**Kick-off: six-axis arm for the rental fleet**

Our customer rents automation to small factories. A unit goes out for some weeks, comes back, and is set up elsewhere by people who have never seen it. They want a small six-axis industrial arm with an electric gripper and a pointer set for teaching the tool point at each new site. We plan 1,500 a year at a middle price: cost matters, but so do the years of hire.

**Work**
- Payload 7 kg at 0.7 m reach, measured to the wrist centre. The load's centre may lie 50 mm in front of the tool face and 50 mm off its axis.
- Every joint reaches at least 200°/s. The base turns at least ±150°, and the tool a full turn each way.
- Repeatability 0.05 mm.

**Fits**
- The customer's pedestals have four M12 holes on a 160 mm square and two 6 mm pins at the middles of opposite sides. The base and its connectors stay within 350 × 240 mm.
- Tool face to ISO 9409-1-31.5-4-M5.
- Lifting gear takes two M10 eyebolts.
- The controller has its own cabinet and is another team's job.

**Hard use**
- Mass at most 60 kg with the tool and pointer set, since units are moved often.
- Signals, Ethernet and four 4 mm air lines reach the forearm without anything hanging outside up to there.
- On loss of power the arm holds still, and it still knows its position weeks later.
- No joint may overrun and tear internal cables, whatever the user programs.
- A broken outer cover is changed on site with one hand tool, without disturbing a drive.
- Dry indoor halls, IP40.

Processes and suppliers are open.

---

## What 7 kg asks of each joint

The load's centre lies up to √(132² + 50²) = 141 mm from the wrist centre, with the tool face 82 mm out. I set the links at 350 mm for the lower arm and 351 mm for the forearm, with a 42 mm step at the elbow. The reach is 350 + √(351² + 42²) = 703.5 mm.

For the links I estimate 13 kg (lower arm), 7 kg (elbow), 4 kg (forearm) and 2 kg (wrist), to be confirmed by weighing.

| Axis | Torque needed | Rated / peak, N m | Motor and total ratio |
|---|---|---|---|
| 1 | 8.3 kg m² to 200°/s in 0.15 s: 193 N m | 118 / 304 | 600 W, 100.7 |
| 2 | load 58 + elbow, forearm and wrist 62 = 120 N m, plus lower arm | 137 / 353 | 600 W, 120 |
| 3 | 34 + 17 = 51 N m | 67 / 157 | 400 W, 100 |
| 4 | about 10 N m | 16 / 39 | 100 W, 72.7 |
| 5 | about 10 N m | 15 / 29 | 100 W, 80 |
| 6 | 68.7 N × 0.05 m = 3.4 N m | 6.2 / 18 | 80 W, 50 |

Axis 2 is the tight one. It has 17 N m left for the lower arm, which is enough only if that link's 13 kg balances within about 130 mm of the axis. At 200°/s its full rated torque is 137 × 3.49 = 478 W at the joint. With the reducer's losses that can take all of the motor's 600 W, so the duty at full stretch has to be worked out from the motor's heating, then tested.

All six reducers are strain-wave units with a crossed roller bearing on the output, so axes 2 and 3 need no second bearing. The supplier has to confirm the tilting moments. Twelve M6 on a 64 mm circle join drive 2 to the swing. At peak each carries 353 / 0.032 / 12 = 0.92 kN, by friction.

## Getting cables through a turning base

A motor in line under reducer 1 is simplest, but it blocks the axis, and the loom would have to sweep ±170° around it. I put the motor 63 mm behind the axis and drive a hollow reducer through gears of 54 and 68 teeth. The loom rises through an acetal sleeve of 29 mm bore. The motor is 112 mm long and ends 5.5 mm above the bottom plate.

The wheel sees 304 / 80 = 3.8 N m, or 108 N at the teeth. The flanks then see 190 × 2.4 × √(108 / (12 × 55.8) × 122 / 68) = 245 MPa, where tempered 42CrMo4 endures some 650. That is low enough to hob the teeth and to skip hardening and grinding. The price is 0.08 mm of backlash on fixed centres. After the 80:1 reducer it is 0.08 / 35.1 / 80 × 785 = 0.02 mm at the tool face, out of the 0.05 mm allowed.

## Shoulder and elbow: drives in line

Beside its 122 mm reducer, motor 2 would need a housing at least 61 + 101 + 40 = 202 mm long, and a belt in the most loaded joint. In line, both fit a barrel of 134 mm diameter. The reducer's output bolts to one cheek, and the cables pass the joint on the other side through a ring with a radial seal. Axis 3 repeats this.

## Air through the forearm, two motors for the wrist

Four hoses make a 9.6 mm bundle. They run through a 14 mm bore along axis 4, so motor 4 sits below that axis and drives a hollow shaft by belt. Wires cross axes 4 and 5 in rolling flexible circuits.

Motor 5 in line with its reducer would take 78 + 24 = 102 mm across a wrist where the tilt housing already fills 66 mm. It lies in the forearm and drives by belt. Motor 6 sits with its reducer directly behind the tool flange, so no internal cable crosses axis 6, which can turn ±400°.

## Stops a renter can run into

- **Axis 1:** a lug on the swing meets a steel bar let into the base at 171°. Peak torque puts about 304 / 0.098 = 3.1 kN on it. A run into it at 288°/s brings ½ × 8.3 × 5.03² = 105 J, or 52 kN on average if it gives by 2 mm. It has no damper yet, and needs one, or a lug sized for that blow.
- **Axes 2 and 3:** polyurethane buffers, and a damper sleeve that runs in a curved track.
- **Axis 4:** a loose slider between two grooves allows ±274°, which a fixed pin cannot.
- **Axis 5:** a 5 mm pin in a curved groove.
- **Axis 6:** none.

## What 1,500 a year pays for

Milled from solid, the swing alone starts as a 212 × 252 × 306 mm block of 44 kg, most of which becomes chips. Gravity die casting with sand cores gives closed, hollow links. It asks for 1 to 1.5° of draft and 1.5 mm of stock on machined faces.

| Pieces | Material | Process |
|---|---|---|
| Base, swing, lower arm, elbow, forearm, tilt housing, three cable housings | aluminium A356, T6 | gravity die cast, milled, painted |
| Nine covers, 2.5 mm walls | PC-ABS | injection moulded |
| Gear case, tool adapter, fingers, pointer block | aluminium 6061-T6 | milled |
| Extender, motor flange 6, pointer | aluminium 6061-T6 | turned |
| Motor flanges 2 and 3, drive shaft, sealing rings | steel C45 | turned; seal tracks ground |
| Input gears | 42CrMo4 | turned, hobbed |
| Stop bar | 42CrMo4 | milled |
| Connector and bottom plates, motor brackets | S235 | laser-cut, tapped |
| Cable brackets | DC01 | laser-cut, bent |
| Tool flange, side pin | stainless 303 | turned |
| Sleeve, hose guide | acetal | turned |

Motors with brake and absolute encoder, reducers, belts, seals, connectors and the gripper are bought.

## The loom is the wearing part

Loose, greased lines take axis 1 over 665 mm (170 / 0.665 = 256°/m). The hoses take axis 4 over 540 mm (500°/m, their limit, and 507 at the stop). These figures hold only if the free coil in the swing and the loop behind the elbow share the twist. The elbow loop flexes on an estimated 17 mm radius, where I would like 22. Both stay open: before release the loop must become longer and wider, under a deeper elbow cover. I plan the loom as a workshop replacement, which the customer has yet to agree to.

## Teaching the tool point

The gripper holds a pointer block by an 8 mm tang. Its pins enter each finger by 2 mm, and each jaw opens 4.5 mm from the grip, so the block comes out without tools. A fixed spike on the table is the reference.

## Assembly and service

1. Fit stop bar, reducer 1 and gear case to the base, and turn motor 1 into mesh from below.
2. Add the swing, the lower arm with drive 2, then the elbow with drives 3 and 4.
3. Lay the main loom while the base, swing and elbow are open.
4. Add extender, forearm, wrist and tool flange, then the encoder board and covers.

All 54 cover screws are M3 and take one 2.5 mm key. The encoder board and its battery lie behind a cover on the lower arm.

For lifting, the swing takes two standard M10 eyebolts in threads 17 mm deep, each under a small plate. A recess that only fits the plate, 18 mm wide, would be 7 mm too narrow for the eyebolt's 25 mm collar, so each thread has a machined face of 27 mm. From there the recess widens outward, so that the 45 mm eye can turn as it is screwed in: 12 mm above the face the eye is 2 × √(22.5² − 10.5²) = 40 mm wide, and the recess 43 mm. The calibration holes stand 25 mm to the side, clear of it.

## Check against the brief

| Target | Verdict |
|---|---|
| 0.7 m reach | met, 703.5 mm |
| 7 kg | at the tool face, axes 3 to 6 hold it at rest on rated torque; axis 2 at full stretch, motion under load and the reducers' bearings to be tested |
| 200°/s | geared for 240°/s or more, which takes the motors to between 4,800 and 5,400 rpm; to be tested under load |
| Base ±150°, tool ±360° | met at the joints, ±170° and ±400°; the gripper's lead over a full turn to be tested |
| 0.05 mm repeatability | to be tested |
| Pedestal, 350 × 240 mm | met, 307 × 210 mm over feet and motor socket, with M12 and pin holes on the 160 mm square; the floor cables' plugs have 43 mm left, to be checked against their hoods |
| ISO tool face | met: four M5 on 31.5 mm, 40 mm spigot, 20 mm recess, 5 mm dowel hole |
| M10 lifting points | two standard eyebolts fit, with 27 mm faces for their 25 mm collars; to be proof-loaded across the threads, as slings pull, before release |
| 60 kg | met, 53.6 kg with tool and spike |
| Services inside to the forearm | met; elbow loop to be enlarged, loom life to be tested |
| Holds and remembers without power | brake on every motor, battery-backed turn counts; to be tested |
| No overrun on cabled joints | stops on axes 1 to 5; axis 1 open as above, the others' impact at full speed to be worked out, then all to be tested |
| Covers changed with one tool | met; a new arm cable cover also needs a fresh sliding film, and a new wrist cable cover a fresh adhesive clip and tape for the gripper's lead |
| IP40 | to be tested |
| Middle price | not costed |
| Years of hire | not shown; life of reducers, belts and bearings to be worked out from the customer's duty |

Weak spots remain. The gripper's own lead hangs in a loop outside the wrist, and axis 6 has no stop to protect it: the lead must be sized for a full turn each way, and the controller must hold the axis to that. The gripper presses with 70 N a jaw, which holds less than 3 kg by friction alone (2 × 70 × 0.2 = 28 N), so heavier loads need shaped fingers or another tool. I do not accept this, since even a lighter part can slip in motion and hit someone. The gripper therefore has a self-locking screw, which keeps its grip without power, where a free-running drive would let go. Here one need is still missed: before release, the gripper must be marked with the part weight that it holds at full acceleration. That weight has to be worked out from the controller's limits for acceleration and emergency stops, and then tried. The model shows the gripper unmarked. Where screw bosses run into the covers' walls, slight sink marks may show.

design.py (build123d, millimetres) builds the pieces and their assembly, and ends with product, the parts list, where each made piece names the folder of its shop programs. Its other words: bodies: what moves as one, the first standing still; joins: how the copies of a body hold; joints: a tree, each at 0 in the pose drawn; couples: gears, screws, belts and cables; followers: pushed along until they touch; order: each copy with the way it comes from, and how far; show: about six seconds of the product at work; stands: false if it is held, hung or bolted down; mounted: what a wall, door or bench holds; pushed: stays until it is moved on; yearly: how many are made in a year; spec: the ratings, loads, sizes and flows of such a product; drives: what moves each axis; tools: tool points with their payload; harnesses: wires and cables with their ends, holds and runs, cut to length. Part 1 of 5:

FILE: design.py
import math
from bisect import bisect
from functools import cache
from itertools import accumulate
from typing import NamedTuple

from build123d import *


# Each link has a frame of its own: x forward, y to the robot's left (the cable side), z up, with all axes at zero.
SHOULDER, LOWER_ARM, ELBOW_STEP, FOREARM, WRIST = 399, 350, 42, 351, 82
POSE = (18, 50, -41, 12, 84, 0)
RANGES = ((-170, 170), (-100, 135), (-200, 70), (-270, 270), (-130, 130), (-400, 400))
SPEEDS = (288, 240, 300, 400, 405, 600)

DRAFT = 1.5  # degrees, on die-formed faces
STOCK = 1.5  # on machined faces of the castings
COVER_WALL, COVER_FLOOR = 2.5, 2.5
COVER_POCKET, COVER_BOSS, BOSS_DRAFT = 6.4, 10.4, 0.6  # round the sunk M3 screws of the covers
COVER_HOLE = 3.6  # ISO 273 coarse for M3, since the long covers' shrinkage scatters
BOSS_CLEAR, BOSS_TAIL = 1.8, (10, 8)  # a boss with less room beside it tapers into the wall, toward a circle this far off and this wide
COVER_BLEND, WIDE_BLEND, BOSS_BLEND = 1.5, 2.5, 1  # inside radii between the covers' walls (wide where bosses stand in the corner), and at the bosses' roots
WELL_LIP = 0.4  # screw wells that leave a cover at a shallow angle have rounded mouths
LEAD_IN, EDGE_BREAK = 0.5, 0.25  # chamfers on fits, and on milled edges that a hand meets
SEAL_WIDTH, SEAL_FIT = 5, 0.3  # rubber lips and jackets are this much tight
SLIP_FIT, PILOT_FIT = 0.1, 0.02  # play on large spigots, and on the pilots that centre a motor or the tool
SLOT_PLAY = 0.5  # each way: a dowel that only clocks stands in a slot of its own width, which points at the dowel or pilot that locates
HUB_FIT, BEARING_FIT = 0.03, 0.01  # interference of the drive shaft's pulley and wave generator, and of the bearings' inner rings; the outer rings slide into H7 bores
MARK_D, MARK_DEPTH = 2, 0.6  # witness marks: a pair of them faces each other across each joint when the axis is at zero

PITCH = {3: 0.5, 4: 0.7, 5: 0.8, 6: 1, 8: 1.25, 10: 1.5, 12: 1, 16: 1.5}  # M12 and M16 fine, for unions and sockets
CLEARANCE = {3: 3.4, 4: 4.5, 5: 5.5, 6: 6.6, 8: 9, 10: 11, 12: 13.5}
HEAD = {3: 5.5, 4: 7, 5: 8.5, 6: 10, 8: 13, 10: 16, 12: 18}  # ISO 4762
KEY = {3: 2.5, 4: 3, 5: 4, 6: 5, 8: 6, 10: 8, 12: 10}
WASHERS = {4: (4.3, 9, 0.8), 6: (6.4, 12, 1.6)}  # ISO 7089, 300 HV: bore, outside, thickness

# Screws are of class 12.9 and go in with thread locker, which also seals those that reach grease; the faces of the motors, of gear 6 and of the sleeve's collar get flange sealant.
# The screws of the plastic covers have a dry nylon patch instead, since thread locker cracks PC-ABS, and are tightened to 0.3 N m.

# Outlines are chains of circles (u, v, radius), anticlockwise, joined by their tangents; a negative radius is a hollow.
# Seen along X, u and v are y and z; along Y, x and z; along Z, x and y.
# Lofted skins are rows: (station, width from, middle, to, y from, y to, fullness); fullness 2 is an ellipse, 8 nearly square,
# and four values are those of the quarters: left-high, left-low, right-high, right-low.

BASE_PLAN = [(0, 0, 89), (-156, 66, 18), (-156, -66, 18)]
BASE_ROOF, BASE_BACK, BASE_FRONT = 162, -170, 66
NECK_D, NECK_TOP = 180, 166
FOOTPRINT, FOOT_HEIGHT, FOOT_SQUARE = 210, 18, 160  # four M12 bolts on a square
BAY_R, BAY_TOP, BAY_WALL = 16, 75, 7  # the niches over the rear ones take the bolt upright, and a socket with its ratchet

SWING_ROWS = [(181, -104, 0, 106, -107, 105, 2), (215, -107, 0, 105, -122, 119, 2), (248, -102, 0, 89, -133, 131, (2.4, 2.1, 2.4, 2.1)), (285, -79, 0, 75, -128, 124, (2.8, 2.6, 2.8, 2.6)),
              (325, -73, 0, 73, -119, 111, 4), (362, -74, 0, 74, -115, 103, (6, 6, 7, 7)), (385, -74, 0, 74, -115, 101, (7, 7, 8, 8)), (399, -74, 0, 74, -115, 101, (7, 7, 8, 8))]
SWING_GAP = (-57, 41)  # the fork's inner faces
SWING_FLOOR, SWING_STEP, SWING_SEAT = 210, 218, 223  # seat: the machined boss under the screws of gear 1
SWING_RIM, SWING_WALL = 61, -104  # where the left and the right cover lie
DECK = [(-150, 271, 0), (23.5, 297, -33), (150, 205, 0), (150, 490, 0), (-150, 490, 0)]  # the lower arm clears the swing over the whole stroke of its buffers

BARREL_R, BARREL_Y = 67, (-55.5, 39.5)
NECK = [(0, 0, BARREL_R), (62, 101, -49), (-8, 180, 20), (-52, 175, 22)]
ARM_SIDE = [(0, LOWER_ARM, 61), (-56, 114, 22), (1, 157, 20)]
ARM_GAP = 51  # the fork's inner faces, each side
ARM_WALL, ARM_RIM, ARM_CROWN = -73, 72, 108
CROTCH = [(-110, 188, 0), (-11, 121, -110), (3, 201, -30), (30, 160, 0), (90, 160, 0), (90, 430, 0), (-110, 430, 0)]
ARM_COVER = [(ARM_RIM, 2), (86, 3.5), (99, 8), (ARM_CROWN, 15)]  # y, and how far the outline is set in there
ARM_SCOOP = [(130, 470, 10), (4, 278, 26), (32, 85, 10)]  # the slanted facet along the cover's front edge
ARM_SCOOP_SLANT = (64, -30, 0)

HOUSING_ROWS = [(-104, -20, 8, 34, -16, 20, 3), (-101, -38, 8, 45, -27, 31, 3), (-94, -54, 8, 55, -35, 38, 3), (-82, -68, 8, 64, -41, 43, (3, 3.2, 3, 3.6)), (-60, -79.5, 10, 73, -47, 48, (3, 5, 3, 5)),
                (-20, -80, 14, 77, -49, 49, (2.8, 6.5, 2.8, 6)), (28, -80, 22, 81, -49, 49, (2.6, 6.5, 2.6, 6)), (46, -70, 30, 85, -49, 49, (2.4, 4.5, 2.4, 4.5)),
                (60, -36, 37, 88, -49, 49, (2.2, 3, 2.2, 3)), (72, -14, 41, 91, -49.5, 49.5, (2, 2.1, 2, 2.1)), (81.5, -8, 42, 92, -49.5, 49.5, 2)]
HOUSING_R, HOUSING_HALF = 60, 50
HOUSING_BACK, HOUSING_NOSE, EXTENDER_END = -60, 80, 113
FOREARM_D = 100

TUBULAR_ROWS = [(-238.5, -50, 0, 50, -50, 50, 2), (-205, -50, 0, 48, -55, 52, (2.9, 2.9, 2.3, 2.3)), (-175, -49, 0, 46, -64, 55, (4, 4, 3, 3)), (-140, -48, 0, 45, -70, 56, (5, 5, 4, 4)),
                (-70, -45, 0, 45, -70, 56, (5, 5, 4, 4)), (0, -45, 0, 45, -70, 56, (5, 5, 4, 4))]
WRIST_GAP, WRIST_RIM, WRIST_WALL = 34, 42, -40
WRIST_CROTCH = [(60, -62, 0), (60, 62, 0), (-104, 62, 0), (-82, 22, -12), (-82, -22, -12), (-104, -62, 0)]

TILT_ROWS = [(55.5, -33, 0, 33, -33, 33, 2), (40, -36, 0, 36, -33, 33, 2.8), (22, -41, 0, 41, -33, 33, 5.5), (6, -43, 0, 43, -33, 33, 8), (0, -43, 0, 43, -33, 33, 8)]
TILT_NOSE, TILT_BACK = 54, -24


def link_frames(angles):
    """Base, swing, lower arm, elbow housing, tubular, tilt housing and tool flange at these axis angles."""
    base = Rot(0, 0, 180)
    swing = base * Rot(0, 0, angles[0])
    arm = swing * Pos(0, 0, SHOULDER) * Rot(0, angles[1], 0)
    housing = arm * Pos(0, 0, LOWER_ARM) * Rot(0, angles[2], 0)
    tubular = housing * Pos(FOREARM, 0, ELBOW_STEP) * Rot(angles[3], 0, 0)
    tilt = tubular * Rot(0, angles[4], 0)
    return base, swing, arm, housing, tubular, tilt, tilt * Pos(WRIST, 0, 0) * Rot(angles[5], 0, 0)


BASE, SWING, ARM, HOUSING, TUBULAR, TILT, FLANGE = link_frames(POSE)


# ---------------------------------------------------------------- sketches and features

def level(axis, height):
    """The sketch plane square to an axis."""
    return {"X": Plane.YZ.offset(height), "Y": Plane.XZ.offset(-height), "Z": Plane.XY.offset(height)}[axis[-1]]


def point(axis, height, uv=(0, 0)):
    return level(axis, height).from_local_coords((uv[0], uv[1], 0))


def sense(way):
    return -1 if way[0] == "-" else 1


def heading(way):
    return point(way, sense(way))


def seat(way, height, uv=(0, 0), turn=0):
    """A place on a face that looks that way. Its x is the sketch's u, turned toward v."""
    across = point(way, 0, (math.cos(math.radians(turn)), math.sin(math.radians(turn))))
    return Plane(origin=point(way, height, uv), x_dir=across, z_dir=heading(way)).location


def polar(d, angles, at=(0, 0)):
    return [(at[0] + d / 2 * math.cos(math.radians(a)), at[1] + d / 2 * math.sin(math.radians(a))) for a in angles]


def bolt_circle(d, count, start=0, at=(0, 0)):
    return polar(d, [start + 360 * k / count for k in range(count)], at)


def disc(d, at=(0, 0)):
    return [(*at, d / 2)]


def oblong(u0, u1, v0, v1, r=0):
    return [(u1 - r, v0 + r, r), (u1 - r, v1 - r, r), (u0 + r, v1 - r, r), (u0 + r, v0 + r, r)]


def corners(points):
    return [(u, v, 0) for u, v in points]


def inset(chain, by):
    return [(u, v, r - by) for u, v, r in chain]


def tangents(chain):
    """For each circle of a chain: where the outline meets it, the middle of its arc, and where the outline leaves it."""
    normals = [math.atan2(b[1] - a[1], b[0] - a[0]) - math.acos((a[2] - b[2]) / math.dist(a[:2], b[:2])) for a, b in zip(chain, chain[1:] + chain[:1])]
    arcs = []
    for (u, v, r), before, after in zip(chain, normals[-1:] + normals, normals):
        turn = (after - before) % math.tau - (math.tau if r < 0 else 0)
        arcs.append([(u + r * math.cos(before + f * turn), v + r * math.sin(before + f * turn)) for f in (0, 0.5, 1)])
    return arcs


def outline(chain, axis="Z", height=0):
    """The face that a chain of circles encloses."""
    with BuildSketch(level(axis, height)) as sketch:
        if len(chain) == 1:
            with Locations(chain[0][:2]):
                Circle(chain[0][2])
        else:
            arcs = tangents(chain)
            with BuildLine():
                for circle, arc, following in zip(chain, arcs, arcs[1:] + arcs):
                    if circle[2]:
                        ThreePointArc(*arc)
                    Line(arc[2], following[0])
            make_face()
    return sketch.sketch.face()


def pad(chain, axis, start, end, mode=Mode.ADD):
    """Extrudes an outline between two heights along an axis."""
    return extrude(outline(chain, axis, start), end - start, dir=heading(axis[-1]), mode=mode)


def hollow(chain, axis, start, end):
    return pad(chain, axis, start, end, Mode.SUBTRACT)


def keep(chain, axis, start, end):
    return pad(chain, axis, start, end, Mode.INTERSECT)


def drafted(chain, axis, start, end, angle=DRAFT, mode=Mode.ADD):
    """Like pad, narrowing from start to end."""
    less = abs(end - start) * math.tan(math.radians(angle))
    if len(chain) == 1:
        way = ("+" if end > start else "-") + axis[-1]
        return add(Solid.make_cone(chain[0][2], chain[0][2] - less, abs(end - start), Plane(seat(way, start, chain[0]))), mode=mode)
    return loft([outline(chain, axis, start), outline(inset(chain, less), axis, end)], ruled=True, mode=mode)


def bosses(d, spots, axis, start, end, mode=Mode.ADD):
    add([Solid.make_cylinder(d / 2, abs(end - start), Plane(seat(axis[-1], min(start, end), uv))) for uv in spots], mode=mode)


def chamfered(profile):
    """The corners of a half section that is given as (diameter, z), or (diameter, z, chamfer)."""
    points = []
    for before, here, after in zip(profile[-1:] + profile, profile, profile[1:] + profile):
        a, p, b = (Vector(q[0] / 2, q[1]) for q in (before, here, after))
        points += [p + (a - p).normalized() * here[2], p + (b - p).normalized() * here[2]] if len(here) > 2 else [p]
    return [(2 * p.X, p.Y) for p in points]


def turned(profile):
    """A body of revolution about z."""
    with BuildPart() as body:
        with BuildSketch(Plane.XZ):
            Polygon(*[(d / 2, z) for d, z in chamfered(profile)], align=None)
        revolve(axis=Axis.Z)
    return body.part


def ring(inner, outer, z0, z1):
    return turned([(inner, z0), (outer, z0), (outer, z1), (inner, z1)])


def arc_wall(inner, outer, z0, z1, start, angle, at=(0, 0)):
    """A part of a ring between two radii, anticlockwise from start."""
    with BuildSketch(Plane(Pos(*at) * Rot(0, 0, start) * Plane.XZ.location)) as section:
        Polygon((inner, z0), (outer, z0), (outer, z1), (inner, z1), align=None)
    revolve(section.sketch, Axis((*at, 0), (0, 0, 1)), angle)


def quarter(along, station, middle, reach, side, power):
    """A quarter of a skin's section, from the parting at y = 0 to the crown. It leans in from the parting by the draft."""
    lean = math.copysign(math.tan(math.radians(DRAFT)) * abs(side), reach)
    spot = lambda w, y, s=station: Vector(s, y, w) if along == "X" else Vector(w, y, s)
    shape = [((math.cos(k * math.pi / 400) ** (2 / power) if k < 200 else 0), math.sin(k * math.pi / 400) ** (2 / power)) for k in range(201)]
    fine = [spot(middle + (reach - lean * rise) * out, side * rise) for out, rise in shape]
    run = [0, *accumulate((b - a).length for a, b in zip(fine, fine[1:]))]
    marks = [(bisect(run, s := run[-1] * k / 9) - 1, s) for k in range(1, 9)]
    points = [fine[0], *(fine[i] + (fine[i + 1] - fine[i]) * ((s - run[i]) / (run[i + 1] - run[i])) for i, s in marks), fine[-1]]
    ways = [way.normalized() * (run[-1] / 9) for way in (spot(-lean, side, 0), spot(-reach, 0, 0))]
    return Edge.make_spline(points, ways, parameters=list(range(10)), scale=False)


def even(rows, count=16):
    """Rows at even steps, on curves that pass through the given ones and never overshoot them."""
    steps = [math.hypot(b[0] - a[0], max(abs(v - u) for u, v in zip(a[1:6], b[1:6]))) for a, b in zip(rows, rows[1:])]
    rates = [[(v - u) / h for u, v in zip(a, b)] for a, b, h in zip(rows, rows[1:], steps)]
    slopes = [rates[0], *([2 * p * q / (p + q) if p * q > 0 else 0 for p, q in zip(a, b)] for a, b in zip(rates, rates[1:])), rates[-1]]
    out = []
    for i in range(count - 1):
        s, k = i * sum(steps) / (count - 1), 0
        while s > steps[k]:
            s, k = s - steps[k], k + 1
        t, h = s / steps[k], steps[k]
        out.append([(1 + 2 * t) * (1 - t) ** 2 * a + t * (1 - t) ** 2 * h * p + t * t * (3 - 2 * t) * b + t * t * (t - 1) * h * q for a, b, p, q in zip(rows[k], rows[k + 1], slopes[k], slopes[k + 1])])
    return out + rows[-1:]


def skin(rows, along, wall=0, round_end=False):
    """A smooth body through rows, or with wall the room inside it. round_end closes the last row by half a turn about y."""
    full = []
    for k, row in enumerate(rows):
        a, b = rows[max(k - 1, 0)], rows[min(k + 1, len(rows) - 1)]
        less = lambda i: wall * math.hypot(1, (b[i] - a[i]) / (b[0] - a[0]))
        full.append([row[0], row[1] + less(1), row[2], row[3] - less(3), row[4] + less(4), row[5] - less(5), *(row[6] if isinstance(row[6], tuple) else [row[6]] * 4)])
    sections = [[quarter(along, s, middle, w - middle, y, n) for (w, y), n in zip(((w1, y1), (w0, y1), (w1, y0), (w0, y0)), powers)] for s, w0, middle, w1, y0, y1, *powers in even(full)]
    body = Solid.make_loft([Wire([edges[k] for k in (0, 1, 3, 2)]) for edges in sections])
    if round_end:
        left, right = sections[-1][0], sections[-1][2]
        turn = (1 if along == "X" else -1) * (1 if rows[-1][0] > rows[0][0] else -1)
        body = body.fuse(Solid.revolve(Face(Wire([left, Edge.make_line(left @ 1, right @ 1), right])), 180, Axis(left @ 1, (0, turn, 0))))
    return body


class Cut(NamedTuple):
    """A machined feature, cut from the side `way` between two heights. size: an outline (face, pocket), a diameter (seat, drill, sink, ream, tap),
    the two diameters of a spigot's shoulder, a groove's circle, width and end angles, or the width of a slot between two spots. place: for features on a slant."""
    kind: str
    way: str
    top: float
    floor: float
    size: object
    spots: list = [(0, 0)]
    place: Location = Location()

    @property
    def depth(self):
        return abs(self.top - self.floor)

    def solids(self):
        d, z = self.size, -self.depth
        with BuildPart() as tool:
            if self.kind in ("face", "pocket"):
                pad(d, self.way, self.floor, self.top)
            elif self.kind == "groove":
                with BuildSketch(level(self.way, self.top)):
                    with BuildLine(mode=Mode.PRIVATE) as path:
                        CenterArc(self.spots[0], d[0] / 2, d[2], d[3] - d[2])
                    SlotArc(path.edge(), d[1])
                extrude(amount=z, dir=heading(self.way))
            elif self.kind == "slot":
                ends = [(*uv, d / 2) for uv in self.spots]
                pad(ends, self.way, self.floor, self.top)
                drafted(inset(ends, -LEAD_IN), self.way, self.top, self.top - sense(self.way) * LEAD_IN, 45)
            elif self.kind == "spigot":
                add(turned([(d[0] - 2 * LEAD_IN, 0), (d[0], -LEAD_IN), (d[0], z), (d[1], z), (d[1], 0)]))
            else:
                mouth = [(d + 2 * LEAD_IN, 0), (d, -LEAD_IN)] if self.kind in ("seat", "ream") else [(d, 0)]
                (drill, under), lip = self.pilot(), 20 if self.place == Location() else 31  # the mill's drills have 140 degree points, the jig's 118
                bottom = [(0, z)] if self.kind in ("seat", "sink") else [(drill, z), (drill, z - under)] * bool(under) + [(0, z - under - drill / 2 * math.tan(math.radians(lip)))]
                add(turned([(0, 0), *mouth, (d, z), *bottom]))
        if self.kind in ("face", "pocket", "groove", "slot"):
            return [self.place * tool.part]
        return [self.place * seat(self.way, self.top, uv) * tool.part for uv in self.spots]

    def pilot(self):
        """The stock drill, and how far it goes past the floor. A reamer takes up to 0.2."""
        if self.kind == "tap":
            return round(self.size - PITCH[self.size], 1), 2 * PITCH[self.size]
        return (math.ceil(20 * self.size - 4) / 20, 1) if self.kind == "ream" else (self.size, 0)


def machine(cuts):
    for kinds in (("face",), ("pocket", "spigot", "groove", "slot"), ("seat", "sink"), ("drill", "ream", "tap")):
        if tools := [solid for cut in cuts if cut.kind in kinds for solid in cut.solids()]:
            add(tools, mode=Mode.SUBTRACT, clean=False)


def opposite(way):
    return ("+" if way[0] == "-" else "-") + way[1]


class Screws(NamedTuple):
    """A set of ISO 4762 screws. Their heads lie toward `way`; the thread begins at `face`, and `grip` is what they clamp, with their washers."""
    m: int
    length: int
    way: str
    face: float
    grip: float
    spots: list
    place: Location = Location()

    def above(self, height):
        return self.face + sense(self.way) * height

    def fitted(self, link):
        return [link * self.place * seat(self.way, self.above(self.grip), uv) * make_screw(self.m, self.length) for uv in self.spots]

    def washers(self, link):
        return [link * self.place * seat(self.way, self.above(self.grip - WASHERS[self.m][2]), uv) * make_washer(self.m) for uv in self.spots]

    def tapped(self, through=0):
        depth = through + 2 * PITCH[self.m] if through else math.ceil(self.length - self.grip + 2 * PITCH[self.m])
        return Cut("tap", self.way, self.face, self.above(-depth), self.m, self.spots, self.place)

    def drilled(self, from_face=False):
        if from_face:
            return Cut("drill", opposite(self.way), self.face, self.above(self.grip + 2), CLEARANCE[self.m], self.spots, self.place)
        return Cut("drill", self.way, self.above(self.grip), self.above(-2), CLEARANCE[self.m], self.spots, self.place)

    def sunk(self, depth, more=1):
        return Cut("sink", self.way, self.above(self.grip + depth), self.above(self.grip), HEAD[self.m] + more, self.spots, self.place)


class Pins(NamedTuple):
    """ISO 2338 dowels, half in each of two pieces. `way` points from the piece that holds them to the one that is put on."""
    d: int
    length: int
    way: str
    face: float
    spots: list

    def fitted(self, link):
        return [link * seat(self.way, self.face - sense(self.way) * self.length / 2, uv) * make_pin(self.d, self.length) for uv in self.spots]

    def reamed(self, put_on=False, depth=0):
        way = opposite(self.way) if put_on else self.way
        return Cut("ream", way, self.face, self.face - sense(way) * (depth or self.length / 2 + 1), self.d, self.spots)

    def slotted(self, depth=0, play=SLOT_PLAY):
        """In the piece that is put on: a hole for the first of two, and a slot for the second. The slot of a single one points at the pilot on the origin."""
        hole, (*locating, clocking) = self.reamed(True, depth), self.spots
        along = (Vector(clocking) - Vector(*locating)).normalized() * play
        ends = [(clocking[0] + k * along.X, clocking[1] + k * along.Y) for k in (-1, 1)]
        return [hole._replace(spots=locating)] * len(locating) + [hole._replace(kind="slot", spots=ends)]


def witness_mark(place):
    return Cut("drill", "+Z", 0.5, -MARK_DEPTH, MARK_D, place=place)


def cover_screws(way, rim, spots, gasket=0):
    return Screws(3, 8, way, rim, COVER_FLOOR + gasket, spots)


def screw_wells(screws):
    """The pockets for a cover's screws: they widen outward by half a degree."""
    return [Solid.make_cone(COVER_POCKET / 2, COVER_POCKET / 2 + 0.9, 90, Plane(seat(screws.way, screws.above(screws.grip), uv))) for uv in screws.spots]


def creases(room, way):
    """The edges of a cover's room at which two faces meet at an angle, but for those of its open side."""
    normals = {}
    for face in room.faces().sort_by(Axis((0, 0, 0), heading(way)))[1:]:
        for edge in face.edges():
            normals.setdefault(edge, []).append(face.normal_at(edge @ 0.5))
    return [edge for edge, sides in normals.items() if sides[0].get_angle(sides[-1]) > 20]


def cover_form(outside, inside, screws, lip=0, blend=COVER_BLEND):
    """A moulded cover's skin with its screw wells, and its room with a boss round each. A boss that stands near the wall runs on into it, and all inside corners are blended.
    lip: the radius at the wells' mouths."""
    rim = screws.grip - COVER_FLOOR
    plane = level(screws.way, screws.above(rim))
    wall = plane.to_local_coords(section(inside, plane, mode=Mode.PRIVATE).face().outer_wire())
    with BuildPart() as room:
        add(inside)
        if edges := creases(room.part, screws.way):
            fillet(edges, blend)
        for uv in screws.spots:
            gap = wall.closest_points(uv)[0] - Vector(uv)
            tail = Vector(uv) + gap.normalized() * BOSS_TAIL[0]
            boss = disc(COVER_BOSS, uv) + disc(BOSS_TAIL[1], (tail.X, tail.Y)) * (gap.length < COVER_BOSS / 2 + BOSS_CLEAR)
            drafted(boss, screws.way, screws.above(rim - 3), screws.above(rim + 90), -BOSS_DRAFT, Mode.SUBTRACT)
        fillet(creases(room.part, screws.way), BOSS_BLEND)
    with BuildPart() as body:
        add(outside)
        add(screw_wells(screws), mode=Mode.SUBTRACT)
        if lip:
            fillet(body.edges(Select.NEW).filter_by(GeomType.BSPLINE), lip)
    return body.part, room.part, screws


def shelled(body, room, screws):
    with BuildPart() as cover:
        add(body)
        add(room, mode=Mode.SUBTRACT)
        machine([screws.drilled()._replace(size=COVER_HOLE)])
    return cover.part


def casting(blank, core, cuts):
    """A gravity die casting: what the die forms, less the sand core, less what is machined."""
    with BuildPart() as piece:
        add(blank)
        add(core, mode=Mode.SUBTRACT)
        machine(cuts)
    return piece.part


def lathed(profile, cuts=()):
    with BuildPart() as piece:
        add(turned(profile))
        machine(cuts)
    return piece.part


def plate(chain, thickness, openings=(), cuts=()):
    """A flat blank on z = 0."""
    with BuildPart() as piece:
        pad(chain, "Z", 0, thickness)
        for opening in openings:
            hollow(opening, "Z", 0, thickness)
        machine(cuts)
    return piece.part


# ---------------------------------------------------------------- bought parts

class Motor(NamedTuple):
    """An AC servo motor with brake and absolute encoder. Its face lies on z = 0, the shaft points up, the sockets lie toward +x."""
    watts: int
    side: int
    corner: int
    flange: int
    stator: int
    brake: tuple
    encoder: tuple
    pilot: int
    pcd: int
    m: int
    shaft: tuple  # diameter, length, key (0: a flat)
    grams: int
    terminals: tuple = ()  # z of the terminal block's closed end, and of its sockets' mouths; none: flying leads
    end_screw: tuple = ()  # thread in the shaft's end, and the length of its screw

    @property
    def holes(self):
        return bolt_circle(self.pcd, 4, 45)

    @property
    def sockets(self):
        """The socket of phases and earth, and that of encoder and brake: plug, middle of the mouth, and its sizes."""
        z = self.terminals[1]
        return ("Nano-Fit 2x2", (self.side / 2 + 3.5, -6.2, z), (6.7, 6.2, 6)), ("JST GH 8", (self.side / 2 + 3.5, 3.8, z), (4.4, 11.4, 3))


MOTOR_600 = Motor(600, 80, 100, 8, 62, (68, 30), (48, 20), 70, 90, 5, (16, 26, 5), 2900, (-56, -76), (6, 12))
MOTOR_400 = Motor(400, 60, 78, 6, 52, (50, 26), (40, 18), 50, 70, 4, (14, 22, 5), 1500, (-6, -16), (5, 12))
MOTOR_100 = Motor(100, 40, 52, 5, 40, (38, 23), (34, 15), 30, 46, 3, (8, 24, 0), 580, (-5, -15))
MOTOR_100_FRONT = MOTOR_100._replace(terminals=(-10, 0))  # axis 4: the sockets face the elbow's open back
MOTOR_80 = Motor(80, 40, 52, 5, 35, (38, 23), (34, 15), 30, 46, 3, (6, 15, 0), 530, (), (3, 6))
PILOT_HEIGHT, FLAT, KEY_RISE = 2.5, 0.6, 2


class Reducer(NamedTuple):
    """A strain wave unit with its crossed roller bearing. The input face lies on z = 0 and the output face at z = length."""
    size: int
    ratio: int
    od: int
    body: float
    length: float
    cup: float
    bolts: tuple  # circle, count, thread
    output: int
    output_bolts: tuple
    bore: int
    shaft: tuple  # diameter and key of what drives it
    grams: int
    dowel: tuple  # radius and diameter of the pin that clocks the output
    register: int = 0  # the recess that centres a motor flange
    output_angles: tuple = ()  # of screws that aren't evenly spaced

    @property
    def holes(self):
        return bolt_circle(self.bolts[0], self.bolts[1], 180 / self.bolts[1])

    @property
    def output_holes(self):
        circle, count, _ = self.output_bolts
        return polar(circle, self.output_angles) or bolt_circle(circle, count, 180 / count)

    @property
    def spline(self):
        return round(self.size * 2.54)

    @property
    def thread_depth(self):
        return min(2 * self.output_bolts[2], self.length - self.cup - 1.5)

    def output_pin(self, way, face, height=0):
        """It is pressed into the driven piece on the bench, so that the reducer's bearing takes none of the force."""
        return Pins(self.dowel[1], 2 * self.dowel[1], way, face, [(self.dowel[0], height)])


# Gear sets of catalogue sizes and ratios, in housings that their maker builds to the robot's drawing.
# Axis 1 has a hollow set, and axes 4 and 5 have flat ones. Axes 2, 3 and 6 have long cups (6 of the high-torque series), with the roller bearing round the cup.
GEAR_1 = Reducer(32, 80, 115, 53.5, 57.5, 34, (132, 12, 5), 97, (58, 10, 6), 45, (44, 0), 4360, (40, 6))
GEAR_2 = Reducer(32, 120, 122, 42, 50, 39, (113, 12, 5), 80, (64, 12, 6), 0, (16, 5), 3200, (25, 6), 105)
GEAR_3 = Reducer(25, 100, 96, 31, 41, 31, (88, 12, 4), 60, (48, 12, 5), 0, (14, 5), 1500, (18, 5), 82)
GEAR_4 = Reducer(20, 50, 70, 26, 30, 14, (63.5, 8, 3), 46, (32, 8, 4), 16, (20, 0), 680, (16, 4))
GEAR_5 = Reducer(17, 80, 66, 14, 24, 10, (59, 8, 3), 36, (26, 8, 3), 0, (8, 0), 440, (7, 4))
GEAR_6 = Reducer(14, 50, 60, 25, 29, 21, (53.5, 8, 3), 35, (29, 6, 3), 0, (6, 0), 450, (7, 4), 41, (-15, 15, 165, 195, 255, 285))
GEAR_1_FLANGE = (147, 32.5, 43.5)  # diameter, seat, top
GEAR_1_INPUT = (54, -7, 45)  # diameter, face and bolt circle of the input end
GEAR_1_CASE_HOLES, GEAR_1_CASE_PINS = polar(100, (0, 52, -52, 104, -104)), polar(100, (78, -78))
GEAR_4_PILOT, SHAFT_SEAL = (24, 3), (18, 26)  # diameter and height on the output face; the seal in the cup's floor, on the drive shaft's end
INPUT_SEAL = (22, 28, 4)  # behind the front shaft bearing; with the O-ring it shuts the input side of gear 4
GEAR_5_NOSE, GEAR_5_SINK = 42, 3.2
STOP_5_R, STOP_5_PIN, STOP_5_ROOT, STOP_5_ARC = 26, (5, 16), 6, 132  # the stop pin goes through the cheek, and its root stands in the steel of gear 5
O_RINGS, O_RING_CORD = {GEAR_1: 82, GEAR_2: 98, GEAR_3: 77, GEAR_4: 54}, 1.5
FLANGE_PLATES, REGISTER_HEIGHT = {GEAR_2: 7, GEAR_3: 7, GEAR_6: 6}, 1.5
IN_LINE = {GEAR_2: MOTOR_600, GEAR_3: MOTOR_400, GEAR_6: MOTOR_80}
END_WASHERS, HUB_PROUD = {3: (9, 0.8), 5: (18, 2), 6: (22, 2)}, 0.5  # a hub stands proud of its shaft, so that the washer clamps it to the shoulder


@cache
def make_screw(m, length):
    with BuildPart() as screw:
        add(turned([(0, -length), (m, -length, 0.12 * m), (m, 0), (HEAD[m], 0), (HEAD[m], m, 0.1 * m), (0, m)]))
        with BuildSketch(Plane.XY.offset(m)):
            RegularPolygon(KEY[m] / 2, 6, major_radius=False)
        extrude(amount=-0.55 * m, mode=Mode.SUBTRACT)
    return screw.part


@cache
def make_washer(m):
    bore, od, thickness = WASHERS[m]
    return ring(bore, od, 0, thickness)


@cache
def make_set_screw(m, length):
    with BuildPart() as screw:
        add(turned([(0, -length), (m, -length, 0.12 * m), (m, 0), (0, 0)]))
        with BuildSketch():
            RegularPolygon(m / 4, 6, major_radius=False)
        extrude(amount=-0.4 * length, mode=Mode.SUBTRACT)
    return screw.part


@cache
def make_pin(d, length):
    return turned([(0, 0), (d, 0, 0.1 * d), (d, length, 0.1 * d), (0, length)])


def make_end_washer(motor):
    m, hub = motor.end_screw[0], motor.shaft[1] + HUB_PROUD
    return ring(CLEARANCE[m], END_WASHERS[m][0], hub, hub + END_WASHERS[m][1])


def end_screw(motor, way, face):
    """It holds a wave generator on the shaft of a motor whose face lies there."""
    m, length = motor.end_screw
    return Screws(m, length, way, face + sense(way) * motor.shaft[1], HUB_PROUD + END_WASHERS[m][1], [(0, 0)])


def shaft_end(d, key, start, end, mode=Mode.ADD):
    """A shaft with its key or flat toward +x, or the bore that takes it."""
    with BuildSketch(Plane.XY.offset(start)) as section:
        Circle(d / 2)
        with Locations((d / 2, 0)):
            if key:
                Rectangle(2 * KEY_RISE, key)
            else:
                Rectangle(2 * FLAT, d, mode=Mode.SUBTRACT)
    extrude(section.sketch, end - start, mode=mode)


@cache
def make_motor_stator(motor):
    half, journal = motor.side / 2, motor.shaft[0] + 2
    with BuildPart() as stator:
        pad(oblong(-half, half, -half, half), "Z", -motor.stator, 0)
        keep(disc(motor.corner), "Z", -motor.stator, 0)
        for angle in (45, 135, 225, 315):  # the corners are fluted for the screws
            hollow([(*polar(d, [angle])[0], HEAD[motor.m] / 2 + 0.8) for d in (motor.pcd, motor.pcd + 30)], "Z", -motor.stator, -motor.flange)
        bosses(CLEARANCE[motor.m], motor.holes, "Z", -motor.flange, 0, Mode.SUBTRACT)
        pad(disc(motor.pilot), "Z", 0, PILOT_HEIGHT)
        hollow(disc(half + 1), "Z", 5 - motor.stator, -motor.flange - 2)
        hollow(disc(journal + 0.1), "Z", -motor.stator, PILOT_HEIGHT)
        if motor.terminals:
            pad(oblong(half - 1, half + 7.5, -10.2, 10.2), "Z", *motor.terminals)
            for _, mouth, (across, along, depth) in motor.sockets:
                with Locations(mouth):
                    Box(across, along, 2 * depth, mode=Mode.SUBTRACT)
    return stator.part


@cache
def make_motor_rotor(motor):
    d, length, key = motor.shaft
    tail = -motor.stator - motor.brake[1]
    with BuildPart() as rotor:
        pad(disc(d + 2), "Z", tail - 5, PILOT_HEIGHT + 1)
        pad(disc(motor.side / 2), "Z", 6 - motor.stator, -motor.flange - 3)  # magnets
        pad(disc(motor.brake[0] - 10), "Z", -motor.stator - 6, -motor.stator - 3)  # brake disc
        pad(disc(motor.encoder[0] - 10), "Z", tail - 6, tail - 5)  # code disc
        shaft_end(d, key, PILOT_HEIGHT + 1, length)
        if motor.end_screw:
            hollow(disc(motor.end_screw[0]), "Z", length - motor.end_screw[1], length)
    return rotor.part


@cache
def make_motor_brake(motor):
    (d, length), bore, top = motor.brake, motor.shaft[0] + 3, -motor.stator
    return turned([(bore, top), (bore, top - 2.7), (d - 9, top - 2.7), (d - 9, top - 6.3), (bore, top - 6.3), (bore, top - length), (d, top - length, 1), (d, top)])


@cache
def make_motor_encoder(motor):
    (d, length), top = motor.encoder, -motor.stator - motor.brake[1]
    return turned([(d - 4, top), (d - 4, top - 8), (0, top - 8), (0, top - length), (d, top - length, 3), (d, top)])


def roller_track(gear, play):
    """The crossed roller bearing's ring and vee, from the output side downward."""
    if gear in IN_LINE:
        d, half = gear.spline + 2 + gear.size // 4 + play, gear.size / 8
        z = gear.body - half - 1
        low = z - half - 1 - 0.5 * bool(play)
    else:
        d, half = gear.output + play, min((gear.body - gear.cup - 2) / 2 - 0.3, 4)
        z = (gear.cup + 2 + gear.body) / 2
        low = gear.cup + (2 if play else 1.5 + (gear.output > gear.spline))
    return [(d, z + half), (d + 2 * half, z), (d, z - half), (d, low)]


def o_ring_seat(gear):
    return REGISTER_HEIGHT * bool(gear.register) + 0.4 * O_RING_CORD


def make_reducer_housing(gear):
    """Circular spline and outer bearing ring. Units with an input shaft of their own have a cover that carries it."""
    room, cover, track = gear.spline + 0.4, {GEAR_1: 8, GEAR_5: 2.5}.get(gear), roller_track(gear, 0.1)
    low = [(room, cover), (gear.shaft[0] + 0.1, cover), (gear.shaft[0] + 0.1, 0)] if cover else [(room, 0)]
    if gear.register:
        low = [(room, REGISTER_HEIGHT + 0.1), (gear.register, REGISTER_HEIGHT + 0.1), (gear.register, 0, 0.3)]
    with BuildPart() as housing:
        add(turned([(gear.od, 0, LEAD_IN), (gear.od, gear.body, LEAD_IN), (track[0][0], gear.body), *track, (room, track[-1][1]), *low]))
        if gear is GEAR_1:
            add(ring(gear.od - 2, *GEAR_1_FLANGE))
            bosses(5, GEAR_1_CASE_HOLES, "Z", 0, 12, Mode.SUBTRACT)
            machine(CASE_PINS._replace(face=0).slotted())
        if gear is GEAR_5:
            add(ring(gear.output + 0.1, GEAR_5_NOSE, gear.body, gear.body + 5.5))
            bosses(6, gear.holes, "Z", 0, GEAR_5_SINK, Mode.SUBTRACT)
            machine(Pins(*STOP_5_PIN, "-Z", gear.body, [(STOP_5_R, 0)]).slotted(STOP_5_ROOT + 0.5))
        if gear is GEAR_6:
            machine([witness_mark(seat("+Z", gear.body, (0, gear.bolts[0] / 2 - 2)))])
        if gear in O_RINGS:
            add(ring(O_RINGS[gear] - 0.5, O_RINGS[gear] + 3.5, 0, o_ring_seat(gear) + 0.4 * O_RING_CORD), mode=Mode.SUBTRACT)
        bosses(CLEARANCE[gear.bolts[2]], gear.holes, "Z", 0, gear.body, Mode.SUBTRACT)
    return housing.part


def make_reducer_output(gear):
    """Flexspline cup and inner bearing ring."""
    rim, track = {GEAR_1: 9, GEAR_5: 3}.get(gear, 1), roller_track(gear, 0)
    race, low = track[-1]
    if gear in IN_LINE:
        shoulder = max(gear.body, gear.cup + 3)
        bearing_ring = [(gear.output, shoulder), (race, shoulder), *track, (gear.spline + 2, low), (gear.spline + 2, gear.cup), (gear.spline, gear.cup)]
    else:
        bearing_ring = [*track, (gear.spline, low)]
    with BuildPart() as output:
        add(turned([(gear.bore, gear.length), (gear.output, gear.length, LEAD_IN), *bearing_ring, (gear.spline, rim), (gear.spline - 2, rim), (gear.spline - 2, gear.cup), (gear.bore, gear.cup)]))
        if gear is GEAR_4:
            (d, height), top = GEAR_4_PILOT, gear.length
            add(turned([(gear.bore, top), (d, top), (d, top + height, LEAD_IN), (gear.bore, top + height, LEAD_IN)]))
            hollow(disc(SHAFT_SEAL[1]), "Z", gear.cup, gear.cup + SEAL_WIDTH)
        bosses(gear.output_bolts[2], gear.output_holes, "Z", gear.length - gear.thread_depth, gear.length, Mode.SUBTRACT)
        machine(gear.output_pin("-Z", gear.length).slotted())
    return output.part


def make_wave_generator(gear):
    d, key = gear.shaft
    rim = {GEAR_1: 9, GEAR_5: 3}.get(gear, 1)
    with BuildPart() as generator:
        pad(disc(gear.spline - 2.4), "Z", rim, rim + gear.size / 3)
        if gear is GEAR_1:
            pad(disc(d), "Z", -1, gear.length - 1)
            pad(disc(GEAR_1_INPUT[0]), "Z", GEAR_1_INPUT[1], -0.4)
            hollow(disc(36), "Z", GEAR_1_INPUT[1], gear.length)
            bosses(4, bolt_circle(GEAR_1_INPUT[2], 6), "Z", GEAR_1_INPUT[1], -1, Mode.SUBTRACT)
        elif gear is GEAR_5:
            pad(disc(d), "Z", -1, rim)
            shaft_end(d, 0, -10, -1)
        elif gear in IN_LINE:
            hub = [z - FLANGE_PLATES[gear] for z in (PILOT_HEIGHT + 1, IN_LINE[gear].shaft[1] + HUB_PROUD)]
            pad(disc(d + 10), "Z", *hub)
            shaft_end(d, key, *hub, Mode.SUBTRACT)
        else:
            pad(disc(d + 10), "Z", rim, gear.cup - 2)
            shaft_end(d - HUB_FIT, key, 0, gear.cup, Mode.SUBTRACT)
    return generator.part


def make_o_ring(bore):
    with BuildPart() as o_ring:
        Torus((bore + O_RING_CORD) / 2, O_RING_CORD / 2)
    return o_ring.part


def make_seal(shaft, bore, width=SEAL_WIDTH):
    """A radial seal; its lip presses on the shaft."""
    root, jacket = shaft + 0.8 * width, bore - width + 2
    return turned([(bore + SEAL_FIT, 0, 0.4), (bore + SEAL_FIT, width), (shaft + 2, width), (shaft - SEAL_FIT, 1.6), (shaft - SEAL_FIT, 1),
                   (shaft + 2.4, 0.6), (root, width - 1.4), (jacket, width - 1.4), (jacket, 0)])


def make_end_cap(d, width):
    return turned([(0, width), (0, width - 2), (d - 4, width - 2), (d - 4, 0), (d + SEAL_FIT, 0, 0.6), (d + SEAL_FIT, width, 0.4)])


@cache
def make_bearing_ring(sizes, outer):
    bore, od, width = sizes
    middle = bore + 0.32 * (od - bore)
    track = lambda play: [(middle + play, width), (middle + play, width / 2 + 1.2), (middle + play + 2.4, width / 2), (middle + play, width / 2 - 1.2), (middle + play, 0)]
    return turned([(od, 0, 0.3), (od, width, 0.3), *track(0.1)] if outer else [(bore, 0, 0.3), (bore, width, 0.3), *track(0)])


WAVE_WASHER, WAVE_ROOM = (25.4, 31.8, 0.5, 1.7), 1  # bore, outside, strip and free height; the height that it is squeezed to


def make_wave_washer():
    """Three waves; they push the rear shaft bearing's outer ring outward with 100 N, against 62 N of thrust from the wave generator at peak torque."""
    bore, od, strip, height = WAVE_WASHER
    crest = lambda d, k: Vector(*polar(d, [10 * k])[0], (height - strip) * (1 + math.cos(k * math.pi / 6)) / 2)
    with BuildPart() as washer:
        for start in range(0, 36, 6):
            extrude(Face.make_surface_from_curves(*(Edge.make_spline([crest(d, start + k) for k in range(7)]) for d in (bore, od))), strip, dir=(0, 0, 1))
    return washer.part


EXTERNAL_CIRCLIP_T = 1.2  # ring thickness
EXTERNAL_CIRCLIP_LUG = 4  # height of the lugs, across the ring
EXTERNAL_CIRCLIP_B = 2.6  # ring's width opposite the gap
EXTERNAL_CIRCLIP_HOLE = 2  # plier holes
EXTERNAL_CIRCLIP_WIDE = 4  # width of a lug, along the ring
EXTERNAL_CIRCLIP_GROOVE = 19  # groove diameter
EXTERNAL_CIRCLIP_GAP = 3.6  # gap between the lugs, fitted
CIRCLIP_SLOT = 1.3  # groove width; all to DIN 471, for a 20 shaft


def make_external_circlip_ring():
    inner = EXTERNAL_CIRCLIP_GROOVE / 2  # it sits on the groove's floor
    across = EXTERNAL_CIRCLIP_GAP / 2 + EXTERNAL_CIRCLIP_WIDE / 2  # from the middle to a plier hole
    with BuildPart() as ring:
        with BuildSketch() as flat:
            with Locations((0, 0.2 * EXTERNAL_CIRCLIP_B)):
                Circle(inner + 0.8 * EXTERNAL_CIRCLIP_B)  # off centre: the ring thins towards its lugs
            with Locations((-across, -0.6 * inner), (across, -0.6 * inner)):
                Rectangle(EXTERNAL_CIRCLIP_WIDE, inner + EXTERNAL_CIRCLIP_LUG, align=(Align.CENTER, Align.MAX))
            Circle(inner + EXTERNAL_CIRCLIP_LUG, mode=Mode.INTERSECT)
            Circle(inner, mode=Mode.SUBTRACT)
            Rectangle(EXTERNAL_CIRCLIP_GAP, inner + 2 * EXTERNAL_CIRCLIP_LUG, align=(Align.CENTER, Align.MAX), mode=Mode.SUBTRACT)
            fillet(flat.vertices(), 0.15 * EXTERNAL_CIRCLIP_B)
            down = math.sqrt((inner + EXTERNAL_CIRCLIP_LUG - EXTERNAL_CIRCLIP_HOLE) ** 2 - across**2)
            with Locations((-across, -down), (across, -down)):
                Circle(EXTERNAL_CIRCLIP_HOLE / 2, mode=Mode.SUBTRACT)  # for the pliers
        extrude(amount=EXTERNAL_CIRCLIP_T)
    return ring.part


# The dampers are met about half a degree past the ranges, and can be squeezed to half before castings meet.
BUFFER_D, BUFFER_M, BUFFER_STUD, BUFFER_PLATE, BUFFER_HEIGHT = 25, 8, 10, 2, 18  # axis 2: one on the arm meets the swing's front, and two on the swing meet the arm's back
BUFFER_WELL, BUFFER_BOSS = 29, 37  # each is sunk in a well, with room to bulge
STOP_3_STUB, STOP_3_SLEEVE = 18, (36, 16)  # axis 3: the stub on the elbow housing, and diameter and length of its damper


@cache
def make_buffer_stud():
    return turned([(0, -BUFFER_STUD), (BUFFER_M, -BUFFER_STUD, 0.5), (BUFFER_M, 0), (BUFFER_D, 0), (BUFFER_D, BUFFER_PLATE), (0, BUFFER_PLATE)])


@cache
def make_buffer_pad():
    return turned([(0, BUFFER_PLATE), (BUFFER_D, BUFFER_PLATE), (BUFFER_D, BUFFER_HEIGHT, 3), (0, BUFFER_HEIGHT)])


def buffer_seat(way, face, spots):
    return [Cut("sink", way, face + BUFFER_HEIGHT, face, BUFFER_WELL, spots), Cut("tap", way, face, face - BUFFER_STUD - 3, BUFFER_M, spots)]


def make_stop_sleeve():
    (d, length), bore = STOP_3_SLEEVE, STOP_3_STUB - SEAL_FIT
    return turned([(bore, 0, LEAD_IN), (d, 0), (d, length, 1), (bore, length)])


BELT_PITCH, BELT_WIDTH, BELT_BACK, BELT_LAND = 3, 6, 0.8, 0.38  # round-tooth 3 mm
BELT_TOOTH = [(-1, 0), (-0.75, 0.65), (-0.35, 1.1), (0.35, 1.1), (0.75, 0.65), (1, 0)]
PULLEY_WIDTH, PULLEY_HUB, PULLEY_SCREW, PULLEY_FLAT = 9, (16, 7), (3, 4), MOTOR_100.shaft[0] / 2 - FLAT


class Belt(NamedTuple):
    """The large pulley turns about the origin, the motor's about x = centres."""
    teeth: int
    large: int
    small: int
    hub: int  # the motor pulley's hub lies outward (1) or toward the motor (-1)

    @property
    def hub_middle(self):
        return self.hub * (PULLEY_WIDTH + PULLEY_HUB[1]) / 2

    @property
    def radii(self):
        return self.large * BELT_PITCH / math.tau, self.small * BELT_PITCH / math.tau

    @property
    def centres(self):
        free = (self.teeth - (self.large + self.small) / 2) * BELT_PITCH
        return (free + math.sqrt(free ** 2 - 8 * (self.radii[0] - self.radii[1]) ** 2)) / 4

    def at(self, s, h):
        """The point s along the loop, clockwise from the top of the large pulley, and h outside the pitch line."""
        r1, r2 = self.radii
        a = math.asin((r1 - r2) / self.centres)
        run, wrap = self.centres * math.cos(a), r2 * (math.pi - 2 * a)
        if s < run:
            x, r, t, on = 0, r1, math.pi / 2 - a, s
        elif s < 2 * run + wrap:
            x, r, t, on = self.centres, r2, math.pi / 2 - a - min(s - run, wrap) / r2, max(s - run - wrap, 0)
        else:
            x, r, t, on = 0, r1, a - math.pi / 2 - (s - 2 * run - wrap) / r1, 0
        return x + (r + h) * math.cos(t) + on * math.sin(t), (r + h) * math.sin(t) - on * math.cos(t)


BELT_4, BELT_5 = Belt(90, 32, 22, 1), Belt(104, 24, 24, -1)


def make_belt(belt):
    with BuildPart() as loop:
        pad([(0, 0, belt.radii[0] + BELT_BACK), (belt.centres, 0, belt.radii[1] + BELT_BACK)], "Z", -BELT_WIDTH / 2, BELT_WIDTH / 2)
        inside = Wire.make_polygon([belt.at((k + 0.5) * BELT_PITCH + u, -BELT_LAND - depth) for k in range(belt.teeth) for u, depth in BELT_TOOTH])
        extrude(Face(inside), BELT_WIDTH, both=True, mode=Mode.SUBTRACT)
    return loop.part


def make_pulley(belt, small, bore, turn):
    """A pulley with a flat in its bore; that of the drive shaft is pressed on, the others have a set screw. z points outward. turn: the angle from the flat to the belt's x.
    The motor's pulley has its one flange outside and the driven one inside, so that the belt slides on together with the motor's pulley."""
    teeth, tip = (belt.large, belt.small)[small], belt.radii[small] - BELT_LAND
    x, y = belt.at((belt.teeth // 2 - 8.5 if small else belt.teeth - 8.5) * BELT_PITCH, 0)
    half, pressed, side = PULLEY_WIDTH / 2, bore == GEAR_4.shaft[0], 1 if small else -1
    with BuildPart() as pulley:
        pad(disc(2 * tip), "Z", -half, half)
        with BuildSketch():
            with PolarLocations(tip, teeth, turn + math.degrees(math.atan2(y, x - small * belt.centres))):
                SlotOverall(2.56, 2.1)
        extrude(amount=half, both=True, mode=Mode.SUBTRACT)
        pad(disc(2 * tip + 4), "Z", side * (half - 1), side * half)
        if small:
            pad(disc(PULLEY_HUB[0]), "Z", belt.hub * half, belt.hub * (half + PULLEY_HUB[1]))
        shaft_end(bore - HUB_FIT * pressed, 0, -half - PULLEY_HUB[1], half + PULLEY_HUB[1], Mode.SUBTRACT)
        if not pressed:
            hollow(disc(PULLEY_SCREW[0], (0, belt.hub_middle * small)), "X", 0, tip + 1)
    return pulley.part


# Flexible circuit units: polyimide ribbons stand on edge between a fixed case and a hub, and their U-turn rolls round as the hub turns.
# Phases and earth have ribbons and a socket of their own, with an earthed screen ribbon between them and the low-voltage lines.
FPC_WALL, FPC_STACK = 1.5, 0.6
FPC_4_D, FPC_4_LENGTH, FPC_4_HUB, FPC_4_SOCKETS = 88, 12, (42.4, 63), (79, 53)  # sockets: circles of the case's and the hub's
FPC_4_BLOCK = (68, 227, 313)  # the terminal block's bore and ends; the U-turn goes 118 degrees each way, and has room for 133
FPC_4_LAYERS, FPC_5_LAYERS = (133, 172), (90, 120)  # degrees of ribbon on the case's wall and on the hub; at the stops 15 or more are left of each
FPC_4_HOLES, FPC_4_PEG = polar(77, (234, 306)), (-26.5, 0)
FPC_4_PLUGS = ((("JST PHD 2x5", (5.2, 12, 4.5), 285), ("DF13 2x12", (4.7, 16.9, 2.8), 258)),  # the case's: plug, sizes, angle
               (("JST PHD 2x5", (5.2, 12, 4.5), -29), ("DF13 2x16", (4.7, 21.9, 2.8), 17)))  # the hub's; it repeats signal ways 1 to 8 on pins 25 to 32, for encoder and brake 6
FPC_5_D, FPC_5_LENGTH, FPC_5_HUB, FPC_5_TAIL = 54, 8.5, 33, -40
FPC_5_HOLES, FPC_5_KEY = [(-36, -16.5), (-36, 16.5)], (18, 2.9)  # the hub's key: reach, half width
FPC_5_PLUGS = (("JST PHD 2x3", (8, 5.2, 4.5), 8, 5), ("JST GH 8", (11.4, 4.4, 3), -6.3, -4.5))  # plug, sizes, place across the case's tail, and across the hub

def make_fpc_4_case():
    inner, wall, (bore, start, end) = FPC_4_HUB[1] + 0.4, FPC_4_D - 2 * FPC_WALL, FPC_4_BLOCK
    with BuildPart() as case:
        add(turned([(inner, 0), (FPC_4_D - 0.2, 0), (FPC_4_D - 0.2, FPC_4_LENGTH, LEAD_IN), (inner, FPC_4_LENGTH), (inner, FPC_4_LENGTH - 1), (wall, FPC_4_LENGTH - 1), (wall, 1), (inner, 1)]))
        arc_wall(bore / 2, wall / 2 + 0.5, 1, FPC_4_LENGTH - 1, start, end - start)
        bosses(CLEARANCE[3], FPC_4_HOLES, "Z", 0, FPC_4_LENGTH, Mode.SUBTRACT)
        bosses(6.2, FPC_4_HOLES, "Z", 0, 5, Mode.SUBTRACT)
        for _, sizes, angle in FPC_4_PLUGS[0]:
            with PolarLocations(FPC_4_SOCKETS[0] / 2, 1, angle):
                Box(*sizes, align=(Align.CENTER, Align.CENTER, Align.MIN), mode=Mode.SUBTRACT)
    return case.part


def make_fpc_4_hub():
    with BuildPart() as hub:
        add(ring(*FPC_4_HUB, 0.5, FPC_4_LENGTH + 2))
        bosses(3.9, [FPC_4_PEG], "Z", FPC_4_LENGTH, FPC_4_LENGTH + 7)
        for _, sizes, angle in FPC_4_PLUGS[1]:
            with Locations((0, 0, FPC_4_LENGTH + 2)), PolarLocations(FPC_4_SOCKETS[1] / 2, 1, angle):
                Box(*sizes, align=(Align.CENTER, Align.CENTER, Align.MAX), mode=Mode.SUBTRACT)
    return hub.part


def make_fpc_film(hub, case, length, anchor, layers, angle):
    """The ribbons as one stack, at this angle of the axis. They leave the case at `anchor`; layers: how far they lie on the case's wall and on the hub at zero."""
    inner, outer = hub / 2, case / 2 - FPC_WALL
    rolled = angle * inner / (inner + outer)
    fold, on_hub, edges = anchor + layers[0] + rolled, layers[1] + rolled - angle, (1, length - 1.5)
    with BuildPart() as film:
        arc_wall(outer - FPC_STACK, outer, *edges, anchor, fold - anchor)
        arc_wall((outer - inner) / 2 - FPC_STACK, (outer - inner) / 2, *edges, fold, 180, *polar(inner + outer, [fold]))
        arc_wall(inner, inner + FPC_STACK, *edges, fold - on_hub, on_hub)
    return film.part


def make_fpc_5_case():
    wall = FPC_5_D - 2 * FPC_WALL
    with BuildPart() as case:
        add(turned([(0, FPC_5_LENGTH), (0, FPC_5_LENGTH - 1), (wall, FPC_5_LENGTH - 1), (wall, 1), (FPC_5_HUB + 0.4, 1), (FPC_5_HUB + 0.4, 0.4), (47, 0.4), (47, 0), (FPC_5_D, 0), (FPC_5_D, FPC_5_LENGTH, 1)]))
        pad(oblong(FPC_5_TAIL, 4 - FPC_5_D / 2, -13, 13), "Z", 0, FPC_5_LENGTH)
        hollow(disc(wall), "Z", 1, FPC_5_LENGTH - 1)
        pad([(*uv, 4) for uv in FPC_5_HOLES], "Z", 0, 2.5)
        bosses(CLEARANCE[3], FPC_5_HOLES, "Z", 0, 2.5, Mode.SUBTRACT)
        for _, (width, height, depth), across, _ in FPC_5_PLUGS:
            with Locations((FPC_5_TAIL, across, FPC_5_LENGTH / 2)):
                Box(2 * depth, width, height, mode=Mode.SUBTRACT)
    return case.part


def make_fpc_5_hub():
    with BuildPart() as hub:
        add(turned([(0, 1), (FPC_5_HUB - 4, 1), (FPC_5_HUB - 4, -6), (FPC_5_HUB + 0.06, -6, LEAD_IN), (FPC_5_HUB + 0.06, FPC_5_LENGTH - 1.4), (0, FPC_5_LENGTH - 1.4)]))
        pad(oblong(13, FPC_5_KEY[0], -FPC_5_KEY[1], FPC_5_KEY[1], 2.2), "Z", -3.5, 0)
        for _, sizes, _, across in FPC_5_PLUGS:
            with Locations((0, across, 1)):
                Box(*sizes, align=(Align.CENTER, Align.CENTER, Align.MIN), mode=Mode.SUBTRACT)
    return hub.part


SOCKET_M, SOCKET_TAIL, SOCKET_FACE = 16, 12, 4
BUTTON_GUARD = 8  # a collar round the brake release button, so that only a fingertip reaches it


@cache
def make_panel_socket(mouth):
    """M12 sockets and the button: a hexagon on an M16 x 1.5 barrel."""
    with BuildPart() as socket:
        with BuildSketch():
            RegularPolygon(9.5, 6, major_radius=False)
        extrude(amount=SOCKET_FACE)
        add(turned([(0, -SOCKET_TAIL), (SOCKET_M, -SOCKET_TAIL, 1), (SOCKET_M, 0), (0, 0)]))
        if mouth == "M12":
            add(ring(8.4, 12, -5, SOCKET_FACE), mode=Mode.SUBTRACT)
            hollow(oblong(-2.4, 2.4, -4.2, 4.2), "Z", -SOCKET_TAIL, 3 - SOCKET_TAIL)
        else:
            pad(disc(12), "Z", SOCKET_FACE, SOCKET_FACE + 2)
            add(turned([(15, SOCKET_FACE), (18.5, SOCKET_FACE), (18.5, SOCKET_FACE + BUTTON_GUARD, LEAD_IN), (15, SOCKET_FACE + BUTTON_GUARD, LEAD_IN)]))
    return socket.part


HOSE_D, HOSE_BORE, HOSE_BUNDLE = 4, 2.5, 9.6
UNION_M, UNION_HEX, UNION_HEAD, UNION_TAIL, UNION_PITCH = 12, (14, 5), 9, 18, 20  # the pitch leaves room for a socket spanner


@cache
def make_air_union():
    """A push-in bulkhead union, with a collet and its release ring at each end."""
    with BuildPart() as union:
        with BuildSketch():
            RegularPolygon(UNION_HEX[0] / 2, 6, major_radius=False)
        extrude(amount=UNION_HEX[1])
        add(turned([(0, -UNION_TAIL), (9.5, -UNION_TAIL), (9.5, 1 - UNION_TAIL), (6.5, 1 - UNION_TAIL), (6.5, 2.5 - UNION_TAIL), (UNION_M, 2.5 - UNION_TAIL, LEAD_IN), (UNION_M, 0), (10.5, 0),
                    (10.5, UNION_HEAD - 2.5), (6.5, UNION_HEAD - 2.5), (6.5, UNION_HEAD - 1), (9.5, UNION_HEAD - 1), (9.5, UNION_HEAD), (0, UNION_HEAD)]))
        hollow(disc(HOSE_BORE), "Z", -UNION_TAIL, UNION_HEAD)
        hollow(disc(HOSE_D), "Z", -UNION_TAIL, 13 - UNION_TAIL)
        hollow(disc(HOSE_D), "Z", UNION_HEAD - 13, UNION_HEAD)
    return union.part


MOTOR_SOCKET_HOLES, MOTOR_SOCKET_TAIL = [(u, v) for u in (-41.5, 41.5) for v in (-16, 16)], 10  # heavy-duty housing, size 10 B
MOTOR_SOCKET_PINS = [(6.5 * i, 5 * k - 12.5) for i in range(-3, 4) for k in range(6)]
MOTOR_SOCKET_EARTH = (23.5, 0)  # this contact makes first and breaks last


def make_motor_socket():
    with BuildPart() as socket:
        pad(oblong(-46.5, 46.5, -21.5, 21.5, 4), "Z", 0, 4)
        pad(oblong(-36.5, 36.5, -21, 21, 4), "Z", 4, 28)
        hollow(oblong(-33.5, 33.5, -18, 18, 2), "Z", 12, 28)
        pad(oblong(-26, 26, -16, 16, 2), "Z", -MOTOR_SOCKET_TAIL, 22)
        bosses(2, MOTOR_SOCKET_PINS, "Z", 14, 22, Mode.SUBTRACT)
        bosses(7, [(-22, 14), (22, 14)], "Y", 20, 25)
        bosses(7, [(-22, 14), (22, 14)], "Y", -25, -20)
        bosses(CLEARANCE[4], MOTOR_SOCKET_HOLES, "Z", 0, 4, Mode.SUBTRACT)
    return socket.part


TIE_MOUNT, TIE_MOUNT_FLOOR = (22, 15, 7), 2.8


def make_tie_mount():
    """The bundle lies on it along y, over the sunk screw; the tie goes through the tunnel."""
    length, width, height = TIE_MOUNT
    with BuildPart() as mount:
        pad(oblong(-width / 2, width / 2, -length / 2, length / 2, 2), "Z", 0, height)
        hollow(oblong(-2.6, 2.6, height - 3, height - 1.3), "X", -width / 2, width / 2)
        hollow(disc(HEAD[3] + 1), "Z", TIE_MOUNT_FLOOR, height)
        hollow(disc(CLEARANCE[3]), "Z", 0, height)
    return mount.part


CLIP_BAND, CLIP_WIDTH, CLIP_REACH = 1.4, 12, 15


def make_p_clip(d):
    """What it holds lies along y; the screw stands at x = CLIP_REACH."""
    middle = (0, d / 2 + CLIP_BAND)
    with BuildPart() as clip:
        pad(disc(d + 2 * CLIP_BAND, middle), "Y", -CLIP_WIDTH / 2, CLIP_WIDTH / 2)
        pad(oblong(0, CLIP_REACH + 6, 0, 2 * CLIP_BAND), "Y", -CLIP_WIDTH / 2, CLIP_WIDTH / 2)
        hollow(disc(d, middle), "Y", -CLIP_WIDTH / 2, CLIP_WIDTH / 2)
        bosses(CLEARANCE[3], [(CLIP_REACH, 0)], "Z", 0, 2 * CLIP_BAND, Mode.SUBTRACT)
    return clip.part


CELL_D, CELL_LENGTH, CELL_CLIP = 14.5, 50, 14.2  # the clip is a size under the cell


def make_battery():
    return turned([(0, 0), (CELL_D, 0, 0.6), (CELL_D, CELL_LENGTH, 0.6), (0, CELL_LENGTH)])


# ---------------------------------------------------------------- base and axis 1

GEAR_1_Z = SWING_FLOOR - GEAR_1.length
GEAR_1_SEAT = GEAR_1_Z + GEAR_1_FLANGE[1]
